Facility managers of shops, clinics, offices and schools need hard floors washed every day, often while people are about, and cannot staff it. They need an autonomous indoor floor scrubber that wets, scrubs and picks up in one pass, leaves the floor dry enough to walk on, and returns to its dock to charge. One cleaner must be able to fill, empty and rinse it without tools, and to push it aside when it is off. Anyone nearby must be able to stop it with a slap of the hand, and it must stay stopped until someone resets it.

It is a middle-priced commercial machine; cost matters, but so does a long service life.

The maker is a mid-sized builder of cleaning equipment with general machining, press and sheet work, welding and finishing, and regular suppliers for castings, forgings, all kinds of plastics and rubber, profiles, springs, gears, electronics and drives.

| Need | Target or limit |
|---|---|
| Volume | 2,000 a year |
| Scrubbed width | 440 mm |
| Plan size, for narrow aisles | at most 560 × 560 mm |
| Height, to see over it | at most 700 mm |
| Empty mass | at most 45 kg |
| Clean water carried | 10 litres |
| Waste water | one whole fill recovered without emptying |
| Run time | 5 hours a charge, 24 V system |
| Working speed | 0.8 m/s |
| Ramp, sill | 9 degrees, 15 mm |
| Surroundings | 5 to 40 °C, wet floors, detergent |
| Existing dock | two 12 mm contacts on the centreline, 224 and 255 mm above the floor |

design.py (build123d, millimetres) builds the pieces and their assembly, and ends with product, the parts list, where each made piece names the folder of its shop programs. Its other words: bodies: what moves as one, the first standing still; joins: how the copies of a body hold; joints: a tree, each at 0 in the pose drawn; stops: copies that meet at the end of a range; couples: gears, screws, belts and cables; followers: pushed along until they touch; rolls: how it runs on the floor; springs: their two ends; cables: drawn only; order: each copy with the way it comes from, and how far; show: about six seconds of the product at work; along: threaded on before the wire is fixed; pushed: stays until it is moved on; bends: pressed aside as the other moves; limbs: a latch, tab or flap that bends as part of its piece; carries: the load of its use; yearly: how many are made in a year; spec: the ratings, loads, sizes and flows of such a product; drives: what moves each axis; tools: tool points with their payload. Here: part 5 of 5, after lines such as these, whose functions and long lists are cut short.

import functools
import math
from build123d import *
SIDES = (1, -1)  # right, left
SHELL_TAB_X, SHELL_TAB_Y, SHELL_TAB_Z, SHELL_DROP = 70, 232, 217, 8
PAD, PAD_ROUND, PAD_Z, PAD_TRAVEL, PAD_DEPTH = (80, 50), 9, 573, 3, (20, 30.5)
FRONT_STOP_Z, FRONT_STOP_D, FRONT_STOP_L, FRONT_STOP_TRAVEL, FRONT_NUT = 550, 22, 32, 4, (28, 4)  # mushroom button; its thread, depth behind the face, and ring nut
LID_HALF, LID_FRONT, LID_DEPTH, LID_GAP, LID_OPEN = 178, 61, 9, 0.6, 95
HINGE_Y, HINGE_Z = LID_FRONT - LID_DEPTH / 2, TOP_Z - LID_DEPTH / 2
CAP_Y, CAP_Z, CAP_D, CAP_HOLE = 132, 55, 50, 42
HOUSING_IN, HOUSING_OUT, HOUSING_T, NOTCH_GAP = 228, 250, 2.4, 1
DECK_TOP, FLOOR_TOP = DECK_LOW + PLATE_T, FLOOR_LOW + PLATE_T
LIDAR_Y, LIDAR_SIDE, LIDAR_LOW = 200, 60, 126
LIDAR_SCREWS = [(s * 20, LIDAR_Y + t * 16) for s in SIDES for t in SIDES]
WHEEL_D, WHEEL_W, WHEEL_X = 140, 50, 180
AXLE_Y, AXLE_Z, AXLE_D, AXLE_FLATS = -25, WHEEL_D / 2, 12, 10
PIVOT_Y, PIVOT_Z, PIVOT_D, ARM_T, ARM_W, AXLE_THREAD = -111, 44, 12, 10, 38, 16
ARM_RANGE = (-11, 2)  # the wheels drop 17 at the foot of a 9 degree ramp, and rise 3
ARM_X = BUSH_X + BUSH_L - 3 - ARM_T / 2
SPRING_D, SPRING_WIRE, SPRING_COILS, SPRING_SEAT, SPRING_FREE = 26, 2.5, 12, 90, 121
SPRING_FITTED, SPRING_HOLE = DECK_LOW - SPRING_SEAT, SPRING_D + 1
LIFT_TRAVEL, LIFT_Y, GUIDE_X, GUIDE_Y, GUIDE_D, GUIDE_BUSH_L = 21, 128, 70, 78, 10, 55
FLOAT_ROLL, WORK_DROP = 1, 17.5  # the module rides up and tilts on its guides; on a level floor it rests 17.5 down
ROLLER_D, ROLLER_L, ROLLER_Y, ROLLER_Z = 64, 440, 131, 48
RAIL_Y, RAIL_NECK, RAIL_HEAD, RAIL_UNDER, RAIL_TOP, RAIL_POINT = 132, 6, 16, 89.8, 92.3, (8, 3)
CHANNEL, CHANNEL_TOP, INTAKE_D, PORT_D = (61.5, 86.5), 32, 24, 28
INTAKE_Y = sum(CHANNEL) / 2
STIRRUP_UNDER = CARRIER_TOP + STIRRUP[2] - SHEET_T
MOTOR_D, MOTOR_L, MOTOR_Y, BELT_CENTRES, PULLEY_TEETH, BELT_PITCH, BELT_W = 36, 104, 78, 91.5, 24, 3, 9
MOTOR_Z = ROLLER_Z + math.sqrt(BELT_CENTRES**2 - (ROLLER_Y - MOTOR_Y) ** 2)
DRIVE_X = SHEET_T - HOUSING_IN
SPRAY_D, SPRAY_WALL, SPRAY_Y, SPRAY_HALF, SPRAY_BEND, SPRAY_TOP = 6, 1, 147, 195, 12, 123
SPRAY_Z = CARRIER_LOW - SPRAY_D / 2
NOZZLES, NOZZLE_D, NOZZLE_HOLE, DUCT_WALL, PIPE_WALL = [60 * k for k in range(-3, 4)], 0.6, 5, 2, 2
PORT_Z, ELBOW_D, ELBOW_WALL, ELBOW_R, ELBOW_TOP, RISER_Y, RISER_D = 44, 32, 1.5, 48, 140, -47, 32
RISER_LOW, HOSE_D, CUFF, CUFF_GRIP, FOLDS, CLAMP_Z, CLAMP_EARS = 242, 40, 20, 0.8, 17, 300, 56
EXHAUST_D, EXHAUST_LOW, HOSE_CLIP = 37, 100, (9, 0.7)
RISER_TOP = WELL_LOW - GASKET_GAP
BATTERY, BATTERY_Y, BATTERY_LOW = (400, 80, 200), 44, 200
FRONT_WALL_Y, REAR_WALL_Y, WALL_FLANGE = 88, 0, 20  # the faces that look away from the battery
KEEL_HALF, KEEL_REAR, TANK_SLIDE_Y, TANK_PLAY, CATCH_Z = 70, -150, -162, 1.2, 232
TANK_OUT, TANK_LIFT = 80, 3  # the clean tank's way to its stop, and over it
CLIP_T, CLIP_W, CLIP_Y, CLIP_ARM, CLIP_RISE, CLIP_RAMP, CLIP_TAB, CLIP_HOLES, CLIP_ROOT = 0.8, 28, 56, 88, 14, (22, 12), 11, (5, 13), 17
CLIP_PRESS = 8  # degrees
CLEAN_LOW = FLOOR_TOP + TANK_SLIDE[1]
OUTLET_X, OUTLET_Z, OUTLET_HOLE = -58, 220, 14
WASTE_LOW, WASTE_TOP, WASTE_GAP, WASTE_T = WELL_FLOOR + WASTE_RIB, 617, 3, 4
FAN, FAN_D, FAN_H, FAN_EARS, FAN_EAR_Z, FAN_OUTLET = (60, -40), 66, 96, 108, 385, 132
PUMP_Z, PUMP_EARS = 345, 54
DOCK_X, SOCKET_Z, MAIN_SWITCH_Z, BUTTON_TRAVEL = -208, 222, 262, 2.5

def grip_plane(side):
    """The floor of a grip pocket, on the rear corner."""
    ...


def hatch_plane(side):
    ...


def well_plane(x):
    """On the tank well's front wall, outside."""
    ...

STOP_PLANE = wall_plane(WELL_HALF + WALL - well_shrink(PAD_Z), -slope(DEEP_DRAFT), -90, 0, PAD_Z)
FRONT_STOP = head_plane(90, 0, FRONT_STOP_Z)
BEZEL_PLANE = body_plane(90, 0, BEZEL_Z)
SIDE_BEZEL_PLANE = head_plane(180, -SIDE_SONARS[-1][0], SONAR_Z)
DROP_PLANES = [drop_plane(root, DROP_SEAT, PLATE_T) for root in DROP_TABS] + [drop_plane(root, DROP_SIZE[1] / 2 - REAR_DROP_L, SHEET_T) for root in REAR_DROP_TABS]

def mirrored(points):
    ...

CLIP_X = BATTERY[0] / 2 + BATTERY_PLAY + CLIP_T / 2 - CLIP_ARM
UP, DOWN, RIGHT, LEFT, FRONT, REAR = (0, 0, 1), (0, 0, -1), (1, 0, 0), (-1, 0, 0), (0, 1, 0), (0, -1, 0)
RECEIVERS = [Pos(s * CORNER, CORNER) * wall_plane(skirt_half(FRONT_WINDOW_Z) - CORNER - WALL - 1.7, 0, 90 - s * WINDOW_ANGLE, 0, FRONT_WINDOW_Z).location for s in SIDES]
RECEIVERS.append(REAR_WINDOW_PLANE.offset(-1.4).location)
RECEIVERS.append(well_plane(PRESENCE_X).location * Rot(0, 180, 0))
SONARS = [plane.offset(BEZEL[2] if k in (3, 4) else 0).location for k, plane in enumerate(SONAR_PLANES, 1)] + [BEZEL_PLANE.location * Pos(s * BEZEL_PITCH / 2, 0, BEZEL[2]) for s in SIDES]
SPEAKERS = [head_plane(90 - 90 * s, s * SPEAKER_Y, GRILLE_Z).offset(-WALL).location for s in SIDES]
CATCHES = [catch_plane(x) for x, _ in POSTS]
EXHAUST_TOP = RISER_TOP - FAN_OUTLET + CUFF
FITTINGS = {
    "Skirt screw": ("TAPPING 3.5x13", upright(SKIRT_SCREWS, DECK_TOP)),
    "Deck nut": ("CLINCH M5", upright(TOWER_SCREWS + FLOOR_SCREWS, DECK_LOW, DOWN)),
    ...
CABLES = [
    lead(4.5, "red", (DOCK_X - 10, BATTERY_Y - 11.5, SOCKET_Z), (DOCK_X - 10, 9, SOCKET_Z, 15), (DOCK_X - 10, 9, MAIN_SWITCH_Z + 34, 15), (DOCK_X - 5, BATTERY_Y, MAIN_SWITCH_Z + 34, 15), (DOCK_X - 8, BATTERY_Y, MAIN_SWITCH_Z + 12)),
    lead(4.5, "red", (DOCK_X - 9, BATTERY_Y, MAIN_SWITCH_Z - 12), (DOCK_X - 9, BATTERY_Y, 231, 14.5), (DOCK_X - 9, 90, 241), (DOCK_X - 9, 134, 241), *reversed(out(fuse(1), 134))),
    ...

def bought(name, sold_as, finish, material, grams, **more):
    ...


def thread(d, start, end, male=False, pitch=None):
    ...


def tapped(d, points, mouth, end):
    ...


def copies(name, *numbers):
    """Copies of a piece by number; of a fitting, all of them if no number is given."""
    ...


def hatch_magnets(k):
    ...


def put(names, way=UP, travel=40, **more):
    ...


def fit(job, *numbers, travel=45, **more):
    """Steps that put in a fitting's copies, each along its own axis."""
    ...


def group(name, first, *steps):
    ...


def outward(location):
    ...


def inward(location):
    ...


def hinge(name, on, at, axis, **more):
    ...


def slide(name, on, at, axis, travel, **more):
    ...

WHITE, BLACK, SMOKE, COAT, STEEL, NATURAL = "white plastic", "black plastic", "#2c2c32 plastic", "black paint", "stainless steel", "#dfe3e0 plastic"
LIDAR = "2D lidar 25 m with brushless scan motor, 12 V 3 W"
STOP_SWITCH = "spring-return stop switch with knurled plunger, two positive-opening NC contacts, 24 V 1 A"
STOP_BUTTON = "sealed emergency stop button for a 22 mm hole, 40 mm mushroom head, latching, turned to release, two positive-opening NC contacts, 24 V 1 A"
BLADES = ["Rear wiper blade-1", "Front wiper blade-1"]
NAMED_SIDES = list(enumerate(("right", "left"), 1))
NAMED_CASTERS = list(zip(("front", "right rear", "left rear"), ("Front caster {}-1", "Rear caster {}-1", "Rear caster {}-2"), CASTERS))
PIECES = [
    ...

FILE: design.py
    bought("Brake relay", "dynamic brake relay module for two three-phase motors, 24 V coil, NC contacts 15 A", "black anodised aluminium", "aluminium", 130),
    bought("Safety relay", "two-channel emergency stop relay module 24 V with monitored reset, 3 A", "yellow plastic", "PA6", 90),
    bought("Computer", "Android navigation computer 12 V 15 W, with IMU, Wi-Fi and 4G antennas", "black anodised aluminium", "aluminium", 420),
    bought("Ring terminal", "crimp ring terminal M5, 4 mm2", "tin", "copper", 2),
    bought("Lidar base", LIDAR, COAT, "aluminium", 130, threads=tapped(3, [(x, y - LIDAR_Y) for x, y in LIDAR_SCREWS], 0, 7)),
    bought("Lidar head", LIDAR, "#1c1c22 plastic", "PC", 30),
    bought("Drop sensor", "time-of-flight drop sensor 5 V", BLACK, "ABS", 5, threads=tapped(3, mirrored([(10, 0)]), 0, -8.5)),
    bought("Infrared sensor", "infrared dock and range sensor 5 V", BLACK, "ABS", 2),
    bought("Level sensor", "capacitive liquid level sensor 5 V, through walls to 20 mm", WHITE, "ABS", 12),
    bought("Sonar", "sealed ultrasonic sensor 40 kHz, 5 V", WHITE, "ABS", 5),
    bought("Speaker", "box speaker 8 ohm 2 W", BLACK, "ABS", 16),
    bought("Camera", "USB colour camera module 5 V", BLACK, "ABS", 10),
    bought("Depth sensor", "structured-light depth sensor, USB 5 V", BLACK, "PC", 45),
    bought("Screen", "7 inch touch display 12 V 4 W, with cover glass and four ears", "#0e1420 plastic", "glass", 190),
    bought("LED strip", "RGB LED strip 24 V 6 W, self-adhesive", WHITE, "PET", 25, flexible=True),
    bought("Stop switch", STOP_SWITCH, "yellow plastic", "PA6", 22, threads=tapped(3, mirrored([(16, 0)]), 0, 8.5)),
    bought("Stop plunger", STOP_SWITCH, "red plastic", "ABS", 2),
    bought("Front stop", STOP_BUTTON, "yellow plastic", "PA6", 25, threads=[thread(FRONT_STOP_D, (0, 0, 0), (0, 0, -16), male=True, pitch=1.5)]),
    bought("Front stop button", STOP_BUTTON, "red plastic", "PA6", 10),
    bought("Front stop nut", STOP_BUTTON, BLACK, "PA6", 1, threads=[thread(FRONT_STOP_D, (0, 0, FRONT_NUT[1]), (0, 0, 0), pitch=1.5)]),
    bought("Lead grommet", "rubber grommet for a 28 mm hole in 3 mm sheet", "black rubber", "rubber", 2),
    bought("Hose grommet", "rubber grommet for a 20 mm hole in 3 mm sheet", "black rubber", "rubber", 1),
    bought("Supply grommet", "rubber grommet for a 20 mm hole in 2 mm sheet", "black rubber", "rubber", 1),
    bought("Trunk grommet", "oval rubber grommet for a 40 x 18 hole in 2 mm sheet", "black rubber", "rubber", 2),
    {job: {"bought": standard} for job, (standard, _) in FITTINGS.items()},
    {"Motor bracket nut": {"bought": "CLINCH M4", "finish": STEEL, "material": "stainless steel 420"}},  # the hardened kind, for stainless sheet
]

BODIES = {
    "frame": ["Deck-1"],
    **{f"{side} arm": [f"{name}-{k}" for name in ("Wheel arm", "Pivot bush", "Hub motor stator", "Axle nut")] for k, side in NAMED_SIDES},
    **{f"{side} wheel": [f"Hub motor rotor-{k}", f"Tyre-{k}"] for k, side in NAMED_SIDES},
    **{f"{where} swivel": [name.format("fork"), name.format("dish"), *copies("Dish screw", 2 * k + 1, 2 * k + 2)] for k, (where, name, _) in enumerate(NAMED_CASTERS)},
    **{f"{where} caster": [name.format("wheel")] for where, name, _ in NAMED_CASTERS},
    "lift": ["Lift rod-1", "Lift washer-1", "Lift rod screw-1"],
    "module": [
        "Carrier-1", "Stirrup-1", "Motor bracket-1", "Suction elbow-1", "Spray bar-1", "Spray plug-1", "Spray union-1", "Spindle-1", "Roller motor-1", "Belt-1", "Left housing-1", "Twist cap-2", "Drawer seal-1",
        *(c for name in ("Guide bush", "Runner", "Skid", "Bearing outer ring") for c in copies(name, 1, 2)),
        *(c for job in ("Bush screw", "Bush nut", "Runner screw", "Skid screw", "Motor bracket nut", "Motor bracket screw") for c in copies(job)),
        *(c for job in ("Spindle screw", "Motor screw", "Left housing screw", "Drawer magnet") for c in copies(job)),
    ],
    "roller drive": ["Drive shaft-1", "Drive dog-1", "Dog pin-1", "Shaft shim-1", "Pulley-1", "Set screw-1", *copies("Bearing inner ring", 1, 2)],
    "roller motor": ["Roller motor shaft-1", "Pulley-2", "Set screw-2"],
    "drawer": [
        "Hood-1", "Left end plate-1", "Right end plate-1", "Idle stub-1", "Bearing inner ring-3", "Right housing-1", "Twist cap-1", "Thumb screw-1", *BLADES, *copies("Duct plug", 1, 2),
        *(c for job in ("Right housing screw", "Left plate screw", "Right plate screw") for c in copies(job)),
    ],
    "roller": ["Brush roller-1", "Bearing outer ring-3"],
    "fan": ["Impeller-1"],
    "pump": ["Pump rotor-1"],
    "lidar": ["Lidar head-1"],
    "lid": ["Lid-1"],
    "stop pad": ["Stop pad-1", "Stop plunger-1"],
    "front stop": ["Front stop button-1"],
    "main switch": ["Main switch button-1"],
    "clean tank": [
        "Clean tank-1", "Rear shell-1", "Filler cap-1", "Coupling plug-1", *copies("Grip screw"), *copies("Tank insert", *range(1, 11)),
        *(c for name in ("Grip plate", "Catch insert", "Catch plate", "Catch screw") for c in copies(name, 1, 2)),
    ],
    "waste tank": ["Waste tank-1", "Inlet baffle-1", "Float valve-1", "Waste cap-1", "Drain plug-1", "Tank strap-1", *copies("Standpipe", 1, 2), *copies("Strap screw"), *copies("Strap insert", 1, 2)],
    **{f"{side} hatch": [f"{side.title()} hatch-1", *hatch_magnets(k)] for k, side in NAMED_SIDES},
    "battery": ["Battery-1"],
}

CLINCHED = {
    "Deck": ["Deck nut"], "Base pan": ["Pan nut"], "Front caster bracket": ["Front bracket nut"], "Rear caster bridge": ["Rear bridge nut"], "Lidar cradle": ["Cradle nut"],
    "Sensor bracket": ["Sensor bracket nut"], "Motor bracket": ["Motor bracket nut"], "Floor": ["Floor nut", "Floor stud"],
    "Front bulkhead": ["Standoff", "Panel stud", "Front crown nut", "Front battery keeper"], "Rear bulkhead": ["Bay stud", "Rear crown nut", "Rear battery keeper"],
}

JOINS = [
    *([window, "Skirt-1", "glue"] for window in ("Front window-1", "Front window-2", "Rear window-1")),
    *([f"Infrared sensor-{k}", window, "glue"] for k, window in enumerate(("Front window-1", "Front window-2", "Rear window-1"), 1)),
    *([name, "Head shell-1", "glue"] for name in ("Face panel-1", "Camera-1", "Sonar bezel-2", *copies("Speaker", 1, 2), *copies("Sonar", 1, 2, 5, 6))),
    *([name, "Sonar bezel-2", "glue"] for name in copies("Sonar", 3, 4)),
    *([name, "Sonar bezel-1", "glue"] for name in ("Front shell-1", *copies("Sonar", 7, 8))),
    ["LED strip-1", "Light band-1", "glue"],
    *([name, "Top deck-1", "glue"] for name in ("Level sensor-1", "Infrared sensor-4", *copies("Port gasket", 1, 2))),
    *([name, "Top deck-1", "press"] for name in copies("Port seal", 1, 2)),  # stretched over their spigots from a free bore of 27; drawn nearly as fitted
    *([name, "Top deck-1", "glue"] for name in copies("Hinge pin", 1, 2)),
    ["Stop pad-1", "Stop plunger-1", "press"],
    *([f"Twist cap-{k}", f"{side.title()} housing-1", "snap"] for k, side in NAMED_SIDES),  # a bayonet whose lugs click in between pips
    *([name, f"{side.title()} hatch-1", "glue"] for k, side in NAMED_SIDES for name in hatch_magnets(k)),
    *([f"Pivot bush-{k}", f"Wheel arm-{k}", "press"] for k in (1, 2)),
    ["Suction elbow-1", "Carrier-1", "weld"],  # TIG, all round
    ["Spray bar-1", "Carrier-1", "weld"],  # TIG tacks
    ["Stirrup-1", "Carrier-1", "weld"],  # TIG, along both feet
    *([name, "Hood-1", "glue"] for name in copies("Duct plug", 1, 2)),  # bedded in sealant
    ["Spray plug-1", "Spray bar-1", "glue"],  # retaining compound
    ["Spray union-1", "Spray bar-1", "press"],  # held by its toothed collet
    *([name, "Carrier-1", "glue"] for name in ("Drawer seal-1", *copies("Drawer magnet"))),
    *([f"Bearing outer ring-{k}", seat, "press"] for k, seat in enumerate(("Spindle-1", "Spindle-1", "Brush roller-1"), 1)),
    *([f"Bearing inner ring-{k}", seat, "press"] for k, seat in enumerate(("Drive shaft-1", "Drive shaft-1", "Idle stub-1"), 1)),
    ["Dog pin-1", "Drive shaft-1", "press"],
    *([name, f"{sheet}-1", "press"] for sheet, jobs in CLINCHED.items() for job in jobs for name in copies(job)),
    ["Pipe clamp-1", "Riser-1", "clamp"],
    ["Exhaust hose-1", "Suction fan-1", "press"],  # stretched over the outlet
    ["Hose clip-1", "Exhaust hose-1", "clamp"],
    *([name, "Clean tank-1", "weld"] for name in (*copies("Tank insert", *range(1, 11)), *copies("Catch insert", 1, 2))),  # spin welded
    *([name, "Waste tank-1", "weld"] for name in copies("Strap insert", 1, 2)),  # spin welded
    ["Filler cap-1", "Clean tank-1", "snap"],
    ["Waste cap-1", "Waste tank-1", "snap"],
    ["Drain plug-1", "Waste tank-1", "snap"],
    ["Coupling plug-1", "Clean tank-1", "weld"],  # spin welded
    *([name, "Waste tank-1", "weld"] for name in copies("Standpipe", 1, 2)),  # spin welded
    ["Inlet baffle-1", "Standpipe-1", "snap"],
    ["Float valve-1", "Standpipe-2", "snap"],
]

JOINTS = [
    *(hinge(f"{side} arm", "frame", (s * ARM_X, PIVOT_Y, PIVOT_Z), RIGHT, range=list(ARM_RANGE)) for s, (_, side) in zip(SIDES, NAMED_SIDES)),
    *(hinge(f"{side} wheel", f"{side} arm", (s * WHEEL_X, AXLE_Y, AXLE_Z), LEFT) for s, (_, side) in zip(SIDES, NAMED_SIDES)),
    *(hinge(f"{where} swivel", "frame", (x, y, size[2]), UP) for where, _, (x, y, size) in NAMED_CASTERS),
    *(hinge(f"{where} caster", f"{where} swivel", (x, y - size[1], size[0] / 2), LEFT) for where, _, (x, y, size) in NAMED_CASTERS),
    slide("lift", "frame", (0, LIFT_Y, STIRRUP_UNDER), UP, [-LIFT_TRAVEL, 0]),
    {
        "name": "module", "type": "turn-slide", "on": "lift", "moves": "module", "at": [0, GUIDE_Y, STIRRUP_UNDER], "axis": list(UP), "about": list(FRONT),
        "range": {"slide": [0, LIFT_TRAVEL], "turn": [-FLOAT_ROLL, FLOAT_ROLL]}, "after": {"lift": -LIFT_TRAVEL},
    },
    hinge("roller drive", "module", (DRIVE_X, ROLLER_Y, ROLLER_Z), RIGHT),
    hinge("roller motor", "module", (DRIVE_X, MOTOR_Y, MOTOR_Z), RIGHT),
    slide("drawer", "module", (0, RAIL_Y, RAIL_TOP), RIGHT, [0, 380], comes_out=True, holds_by=["Drawer magnet-1", "Left end plate-1"]),
    hinge("roller", "drawer", (0, ROLLER_Y, ROLLER_Z), RIGHT),
    hinge("fan", "frame", (*FAN, RISER_TOP - 30), UP),
    hinge("pump", "frame", (OUTLET_X, REAR_WALL_Y - 40, PUMP_Z), REAR),
    hinge("lidar", "frame", (0, LIDAR_Y, DECK_TOP), UP),
    hinge("lid", "frame", (0, HINGE_Y, HINGE_Z), LEFT, range=[0, LID_OPEN], holds_by="hand"),
    slide("stop pad", "frame", STOP_PLANE.origin, -STOP_PLANE.z_dir, [0, PAD_TRAVEL], holds_by=["Stop plunger-1", "Stop switch-1"]),  # the switch's own spring returns it
    slide("front stop", "frame", FRONT_STOP.origin, -FRONT_STOP.z_dir, [0, FRONT_STOP_TRAVEL], holds_by=["Front stop button-1", "Front stop-1"]),
    slide("main switch", "frame", (DOCK_X - 16, BATTERY_Y, MAIN_SWITCH_Z), RIGHT, [0, BUTTON_TRAVEL], holds_by=["Main switch button-1", "Main switch-1"]),
    # the clean tank slides to its stop, where it is filled; lifted over the stop, it comes right out
    slide("clean tank", "frame", (0, TANK_SLIDE_Y, CLEAN_LOW), REAR, [0, TANK_OUT], lifts_off=True, holds_by=["Tank magnet-1", "Catch plate-1"]),
    slide("waste tank", "frame", (0, RISER_Y, WASTE_LOW), UP, [0, 190], comes_out=True, lifts_off=True, holds_by="hand", after={"lid": LID_OPEN}),
    # each hatch sticks to the bulkheads by three magnets
    *(slide(f"{side} hatch", "frame", hatch_plane(s).origin, hatch_plane(s).z_dir, [0, 480], loose=True) for s, (_, side) in zip(SIDES, NAMED_SIDES)),
    slide("battery", "frame", (0, BATTERY_Y, BATTERY_LOW), RIGHT, [0, 420], comes_out=True, holds_by=["Spring clip-1", "Battery-1"], after={"battery latch": CLIP_PRESS}),
]


def twist_in(k):
    s = SIDES[k - 1]
    return put(f"Twist cap-{k}", (s, 0, 0), 20, turn={"at": [s * HOUSING_OUT, CAP_Y, CAP_Z], "axis": [1, 0, 0], "angle": 90})


def bearing(k):
    return [f"Bearing inner ring-{k}", f"Bearing outer ring-{k}"]


def caster(k):
    """A caster goes into its bracket, and its dish over its wheel."""
    name = NAMED_CASTERS[k][1]
    return [put([name.format(part) for part in ("stem", "fork", "wheel")], DOWN), *fit("Caster nut", k + 1), put(name.format("dish"), DOWN, 60), *fit("Dish screw", 2 * k + 1, 2 * k + 2)]


def wheel_unit(k, side):
    out = (SIDES[k - 1], 0, 0)
    return group(f"{side} wheel unit", f"Wheel arm-{k}", put(f"Pivot bush-{k}", out), put([f"Hub motor stator-{k}", f"Hub motor rotor-{k}", f"Tyre-{k}"], out), *fit("Axle nut", k))


ORDER = [
    {"put": ["Deck-1"]}, *fit("Deck nut"), put(copies("Lead grommet", 1, 2)),
    group("skirt", "Skirt-1", put(copies("Front window", 1, 2), REAR), put("Rear window-1", FRONT), *(put(f"Infrared sensor-{k}", inward(at)) for k, at in enumerate(RECEIVERS[:3], 1))),
    put("@skirt", DOWN, 160), *fit("Skirt screw"),
    group(
        "rear sensors", "Sensor bracket-1", {"put": copies("Sensor bracket nut"), "path": [[0, 0, -5], [0, 30, 0]]},
        put(copies("Drop sensor", 3, 4), -DROP_PLANES[2].z_dir), *fit("Drop sensor screw", 5, 6, 7, 8, travel=12),
    ),
    {"put": ["@rear sensors"], "path": [[0, 40, 0], [0, 0, -160]]}, *fit("Sensor bracket screw"),
    put(copies("Spring guide", 1, 2), DOWN, 160), *fit("Spring guide screw"),
    put(["Lift actuator-1", "Lift rod-1"], UP, 80), *fit("Lift screw"),
    group("lidar", "Lidar cradle-1", *fit("Cradle nut"), put(["Lidar base-1", "Lidar head-1"], UP, 60), *fit("Lidar screw")),
    put("@lidar", DOWN, 180), *fit("Cradle screw"),

    group("front caster", "Front caster bracket-1", *fit("Front bracket nut"), *caster(0)),
    group("rear casters", "Rear caster bridge-1", *fit("Rear bridge nut"), *caster(1), *caster(2)),
    put("@front caster", DOWN, 160), put("@rear casters", DOWN, 160), *fit("Caster bracket screw"),
    group(
        "carrier", "Carrier-1", put("Suction elbow-1", REAR), put("Spray bar-1", DOWN, 50), put("Stirrup-1"), put("Spray plug-1", RIGHT), put("Spray union-1"),
        put(copies("Runner", 1, 2), DOWN), *fit("Runner screw"), put(copies("Skid", 1, 2), DOWN, 90), *fit("Skid screw"), put(copies("Guide bush", 1, 2)), *fit("Bush screw", travel=60), *fit("Bush nut", travel=80),
        put(copies("Guide rod", 1, 2), UP, 90), put(copies("Guide circlip", 1, 2), FRONT, 20),
        # each bearing is pushed by the ring that is being seated, and the last one by both, so that no force passes the balls
        group("drive shaft", "Drive shaft-1", put(bearing(2), LEFT, 60)),
        group("spindle", "Spindle-1", put("@drive shaft", RIGHT, 60), put(bearing(1), LEFT), put("Drive dog-1", RIGHT), *fit("Dog pin")),
        put("@spindle", RIGHT), *fit("Spindle screw"), put("Shaft shim-1", LEFT), put("Pulley-1", LEFT), *fit("Set screw", 1),
        group("roller motor", "Motor bracket-1", *fit("Motor bracket nut"), put(["Roller motor-1", "Roller motor shaft-1"], RIGHT, 25), *fit("Motor screw"), put("Pulley-2", LEFT), *fit("Set screw", 2)),
        put("@roller motor"), {"put": ["Belt-1"], "in_place": "wound"},  # it is endless, and is hung on both pulleys while the bracket is loose
        *fit("Motor bracket screw", travel=80), *fit("Drawer magnet"), put("Drawer seal-1", FRONT), put("Left housing-1", LEFT), *fit("Left housing screw"), twist_in(2),
    ),
    put("@carrier", DOWN, 210), *fit("Guide screw"), put("Lift washer-1", DOWN, 110), *fit("Lift rod screw", travel=110),
    # the shafts are clipped into the right unit, and go through the pan with it; the springs drop in free, and the deck compresses them as the pan is screwed up
    group("right side", "Pivot shaft-2", put("Arm buffer-1", RIGHT), wheel_unit(1, "right"), put("@right wheel unit", RIGHT, 60), put("Pivot shaft-1", LEFT, 60), put(copies("Pivot circlip", 1, 3), UP, 15)),
    wheel_unit(2, "left"),
    group(
        "running gear", "Base pan-1", *fit("Pan nut"), put("@right side", RIGHT, 320), put("Arm buffer-2", LEFT), put("@left wheel unit", LEFT, 60), put(copies("Pivot circlip", 2, 4), UP, 15),
        put(copies("Wheel spring", 1, 2), UP, 90),
    ),
    put("@running gear", DOWN, 180), *fit("Pan screw"),
    put(["Slot spacer-1", *copies("Side support", 1, 2)], UP, 70), put(copies("Spacer sleeve", *range(1, 13)), UP, 70),
    group(
        "floor", "Floor-1", put([*copies("Lead grommet", 3, 4), "Hose grommet-1"]), *fit("Floor nut"), put(copies("Floor stud"), DOWN), put("Spring clip-1"), *fit("Clip screw"),
        *(put(f"Drop sensor-{k}", -DROP_PLANES[k - 1].z_dir) for k in (1, 2)), *fit("Drop sensor screw", 1, 2, 3, 4), put("Tank stop-1"), *fit("Tank stop screw"),
        put([*copies("Battery slide", 1, 2), *copies("Tank slide", 1, 2)]), *fit("Battery slide screw"), *fit("Tank slide screw"),
        put("Battery bracket-1"), *fit("Bracket screw"), put("Battery socket-1", RIGHT), *fit("Socket screw"), put(["Main switch-1", "Main switch button-1"], LEFT), *fit("Main switch screw"),
        put("Coupling socket-1"), *fit("Coupling screw"),
    ),
    put("@floor", UP, 60), *fit("Floor screw"), put("Suction hose-1", UP, 170),
    group(
        "rear bulkhead", "Rear bulkhead-1", put(copies("Bay stud"), FRONT), *fit("Rear crown nut"), put(copies("Rear battery keeper"), REAR), put("Trunk grommet-2", REAR),
        put(["Suction fan-1", "Impeller-1"], REAR), put(["Pump-1", "Pump rotor-1"], REAR), put("Pipe clamp-1", REAR), *fit("Bay nut", travel=80),
        put("Riser-1", UP, 210), group("exhaust", "Exhaust hose-1", put("Hose clip-1")), put("@exhaust", DOWN),
    ),
    group("front bulkhead", "Front bulkhead-1", put([*copies("Standoff"), *copies("Panel stud")], REAR), put(copies("Front battery keeper"), FRONT), *fit("Front crown nut"), put(["Supply grommet-1", "Trunk grommet-1"], FRONT)),
    put("@rear bulkhead", UP, 200), put("@front bulkhead", UP, 120), *fit("Tower screw", travel=290),
    put(["Brake relay-1", "Safety relay-1"]), *fit("Floor stud nut"),
    put(["Wheel driver-1", "Fuse box-1", "Converter-1", "Relay-1", "Charge diode-1"], FRONT), *fit("Panel nut"), put("Control board-1", FRONT), *fit("Board screw"),
    put(copies("Post", 1, 2), UP, 260), *fit("Post screw", travel=150),
    *(step for k in (1, 2) for step in (group(f"tank magnet {k}", f"Tank magnet-{k}", put(f"Magnet nut-{k}", CATCHES[0].z_dir)), put(f"@tank magnet {k}", -CATCHES[0].z_dir))),
    put("Waist-1"), put(copies("Sealing washer", 5, 6)), *fit("Crown screw"), put(["Computer-1", "Head board-1"]), *fit("Computer screw"), *fit("Head board screw"),
    group(
        "head", "Head shell-1", put("Face panel-1", FRONT, 210), put("Camera-1", REAR), put("Sonar bezel-2", SIDE_BEZEL_PLANE.z_dir),
        put(["Front stop-1", "Front stop button-1"], FRONT_STOP.z_dir), put("Front stop nut-1", -FRONT_STOP.z_dir, 45),
        *(put(f"Sonar-{k}", outward(at)) for k, at in enumerate(SONARS[:6], 1)), *(put(f"Speaker-{k}", inward(at)) for k, at in enumerate(SPEAKERS, 1)),
    ),
    put("@head", UP, 60),
    group(
        "top", "Top deck-1", put("Screen-1", DOWN), *fit("Screen screw"), put(["Level sensor-1", "Infrared sensor-4"], well_plane(0).z_dir),
        put(copies("Port gasket", 1, 2), DOWN), put(copies("Port seal", 1, 2), UP, 190), put("Hinge pin-1", RIGHT), put("Hinge pin-2", LEFT),
        group("band", "Light band-1", put("LED strip-1", DOWN)), {"put": ["@band"], "path": [[0, 0, -25], [0, -10, 0], [0, 0, -170]]},
        put(["Stop switch-1", "Stop plunger-1"], STOP_PLANE.z_dir), {"put": copies("Stop switch screw"), "path": [list(STOP_PLANE.z_dir * -20), [0, 0, 80]]},
    ),
    put("@top", UP, 190), put(copies("Sealing washer", 1, 2, 3, 4), UP, 190), *fit("Well screw", travel=190), put("Stop pad-1", STOP_PLANE.z_dir),
    group(
        "front shell", "Front shell-1", put("Depth sensor-1", REAR), *fit("Depth sensor screw"), put("Sonar bezel-1", BEZEL_PLANE.z_dir), put(copies("Sonar", 7, 8), BEZEL_PLANE.z_dir),
        put(copies("Charging contact", 1, 2), FRONT), *fit("Contact nut"), put(copies("Ring terminal", 1, 2), REAR), *fit("Terminal nut"), *fit("Shell screw"),
    ),
    {"put": ["@front shell"], "path": [[0, 0, -SHELL_DROP], [0, 270, 0]]}, *fit("Waist screw"),
    group(
        "waste tank", "Waste tank-1", put(copies("Standpipe", 1, 2), DOWN, 140), put(copies("Strap insert", 1, 2)), put(["Inlet baffle-1", "Float valve-1"], UP, 100),
        put(["Waste cap-1", "Drain plug-1"]), put("Tank strap-1"), *fit("Strap screw"),
    ),
    put("@waste tank", UP, 190), put("Lid-1", turn={"at": [0, HINGE_Y, HINGE_Z], "axis": list(LEFT), "angle": 90}),
    group(
        "clean tank", "Clean tank-1", put("Coupling plug-1", FRONT), *(put(copies("Tank insert", *range(5 * k - 4, 5 * k + 1)), grip_plane(s).z_dir) for k, s in enumerate(SIDES, 1)),
        *(put(copies(name, 1, 2), CATCHES[0].z_dir) for name in ("Catch insert", "Catch plate")), *fit("Catch screw"),
        put("Rear shell-1", UP, 260), *(put(f"Grip plate-{k}", grip_plane(s).z_dir) for k, s in enumerate(SIDES, 1)), *fit("Grip screw"), put("Filler cap-1"),
    ),
    {"put": ["@clean tank"], "path": [[0, 2 - TANK_OUT, 0], [0, 0, TANK_LIFT], [0, -190, 0]]}, put("Battery-1", RIGHT, 460),
    *(step for s, (k, side) in zip(SIDES, NAMED_SIDES) for step in (
        group(f"{side} hatch", f"{side.title()} hatch-1", put(hatch_magnets(k), -hatch_plane(s).z_dir)), put(f"@{side} hatch", hatch_plane(s).z_dir),
    )),
    group(
        "drawer", "Hood-1", put("Duct plug-1", RIGHT, 220), put("Duct plug-2", LEFT, 220), put("Right end plate-1", RIGHT), *fit("Right plate screw"), put("Right housing-1", RIGHT), *fit("Right housing screw"),
        group("idle stub", "Idle stub-1", put(bearing(3), LEFT)), group("roller", "Brush roller-1", put("@idle stub", RIGHT)), put("@roller", DOWN, 70), put("Thumb screw-1", RIGHT), twist_in(1),
        *(put(blade, LEFT, 450) for blade in BLADES), put("Left end plate-1", LEFT), *fit("Left plate screw"),
    ),
    put("@drawer", RIGHT, 480),
]

product = {
    "name": "Autonomous floor scrubbing robot, 440 mm",
    "yearly": 2000,
    "pieces": {name: entry for piece in PIECES for name, entry in piece.items()},
    "bodies": BODIES,
    "joins": JOINS,
    "joints": JOINTS,
    "stops": [
        *({"joint": f"{side} arm", "at": end, "between": [f"Wheel arm-{k}", f"Arm buffer-{k}"]} for k, side in NAMED_SIDES for end in ARM_RANGE),
        {"joint": "module.slide", "at": 0, "between": ["Stirrup-1", "Lift washer-1"]},
        {"joint": "module.slide", "at": LIFT_TRAVEL, "between": ["Guide bush-1", "Guide rod-1"]},
        {"joint": "clean tank", "at": 0, "between": ["Catch plate-1", "Tank magnet-1"]},
        {"joint": "clean tank", "at": TANK_OUT, "between": ["Clean tank-1", "Tank stop-1"]},
        *({"joint": "lid", "at": end, "between": ["Lid-1", "Top deck-1"]} for end in (0, LID_OPEN)),  # the two stays take the load of the open lid
    ],
    "couples": [
        {"follows": "roller motor", "drive": "roller drive", "between": ["Pulley-2", "Pulley-1"], "belt": "Belt-1"},
    ],
    "followers": [{"joint": "roller", "between": ["Brush roller-1", "Drive dog-1"], "pushed": True}],
    "limbs": [{
        "name": "battery latch", "of": "Spring clip-1", "box": [[CLIP_ROOT, -CLIP_W, -1], [2 * CLIP_ARM, CLIP_W, 2 * CLIP_RISE]],
        "at": [CLIP_X + CLIP_ROOT, CLIP_Y, FLOOR_TOP], "axis": list(FRONT), "range": [0, CLIP_PRESS],
    }],
    "springs": [
        *(
            {"copy": f"Wheel spring-{k}", "from": [f"{side} arm", [s * ARM_X, AXLE_Y, SPRING_SEAT]], "to": ["frame", [s * ARM_X, AXLE_Y, SPRING_SEAT + SPRING_FITTED]]}
            for s, (k, side) in zip(SIDES, NAMED_SIDES)
        ),
        {"copy": "Suction hose-1", "from": ["module", [0, RISER_Y, ELBOW_TOP - CUFF]], "to": ["frame", [0, RISER_Y, RISER_LOW + CUFF]]},  # its wire helix stretches
    ],
    "bends": [["Spring clip-1", "Battery-1"]],
    "rolls": {"along": [0, 1, 0], "wheels": [*([f"{side} wheel", f"Tyre-{k}"] for k, side in NAMED_SIDES), *([f"{where} caster", name.format("wheel")] for where, name, _ in NAMED_CASTERS)]},
    "drives": [
        *({"joint": f"{side} wheel", "by": [f"Hub motor stator-{k}", f"Hub motor rotor-{k}"], "rated": 4, "peak": 8, "speed": 900, "brake": False} for k, side in NAMED_SIDES),
        {"joint": "lift", "by": ["Lift actuator-1", "Lift rod-1"], "rated": 100, "peak": 110, "speed": 10, "brake": False},
        {"joint": "roller drive", "by": ["Roller motor-1", "Roller motor shaft-1"], "rated": 0.8, "peak": 2, "speed": 3000, "brake": False},
        {"joint": "fan", "by": ["Suction fan-1", "Impeller-1"], "rated": 0.03, "peak": 0.05, "speed": 150000, "brake": False},
        {"joint": "pump", "by": ["Pump-1", "Pump rotor-1"], "rated": 0.08, "peak": 0.15, "speed": 1500, "brake": False},
        {"joint": "lidar", "by": ["Lidar base-1", "Lidar head-1"], "rated": 0.005, "peak": 0.01, "speed": 3600, "brake": False},
    ],
    "tools": [{"on": "Clean tank-1", "at": [0, -150, 310], "payload_kg": 10}],
    "carries": [{"on": ["Clean tank-1"], "newtons": 100}, {"on": ["Waste tank-1"], "newtons": 100}],
    "cables": CABLES,
    "order": ORDER,
    "show": [
        {"light": True, "move": {"lift": -WORK_DROP, "lidar": 360}, "seconds": 0.6},
        {"move": {"lift": -LIFT_TRAVEL, "module.slide": LIFT_TRAVEL - WORK_DROP, "lidar": 450}, "seconds": 0.15},
        {"move": {"roll": 500, "roller drive": 1800, "fan": 3600, "pump": 720, "lidar": 1800}, "seconds": 2.2, "steady": True},
        {"move": {"lift": -WORK_DROP, "module.slide": 0, "lidar": 1890}, "seconds": 0.15},
        {"move": {"lift": 0, "lidar": 2160}, "seconds": 0.5},
        {"move": {"lid": LID_OPEN, "clean tank": TANK_OUT - 1}, "seconds": 0.8},
        {"move": {"waste tank": 110}, "seconds": 0.6},
        {"move": {"waste tank": 0, "clean tank": 0}, "seconds": 0.6},
        {"move": {"lid": 0}, "seconds": 0.5},
    ],
    "spec": {
        "size": [504, 503, 629], "grams": 43000, "volts": 24, "watts": 160, "run_hours": 5,
        "flows": [
            {"of": "air", "bar": 0.08, "in": [0, INTAKE_Y, CHANNEL_TOP + 1], "out": [*FAN, RISER_TOP - 3], "bore": 20},  # it is suction
            {"of": "air", "bar": 0.01, "in": [*FAN, EXHAUST_TOP - 5], "out": [*FAN, EXHAUST_LOW + 3], "bore": 25},  # the exhaust, under the chassis
            {"of": "water", "bar": 0.5, "in": [-SPRAY_HALF - SPRAY_BEND, SPRAY_Y, SPRAY_TOP - 2], "out": [0, SPRAY_Y, SPRAY_Z - SPRAY_D / 2 + 0.4], "bore": NOZZLE_D},
        ],
    },
}
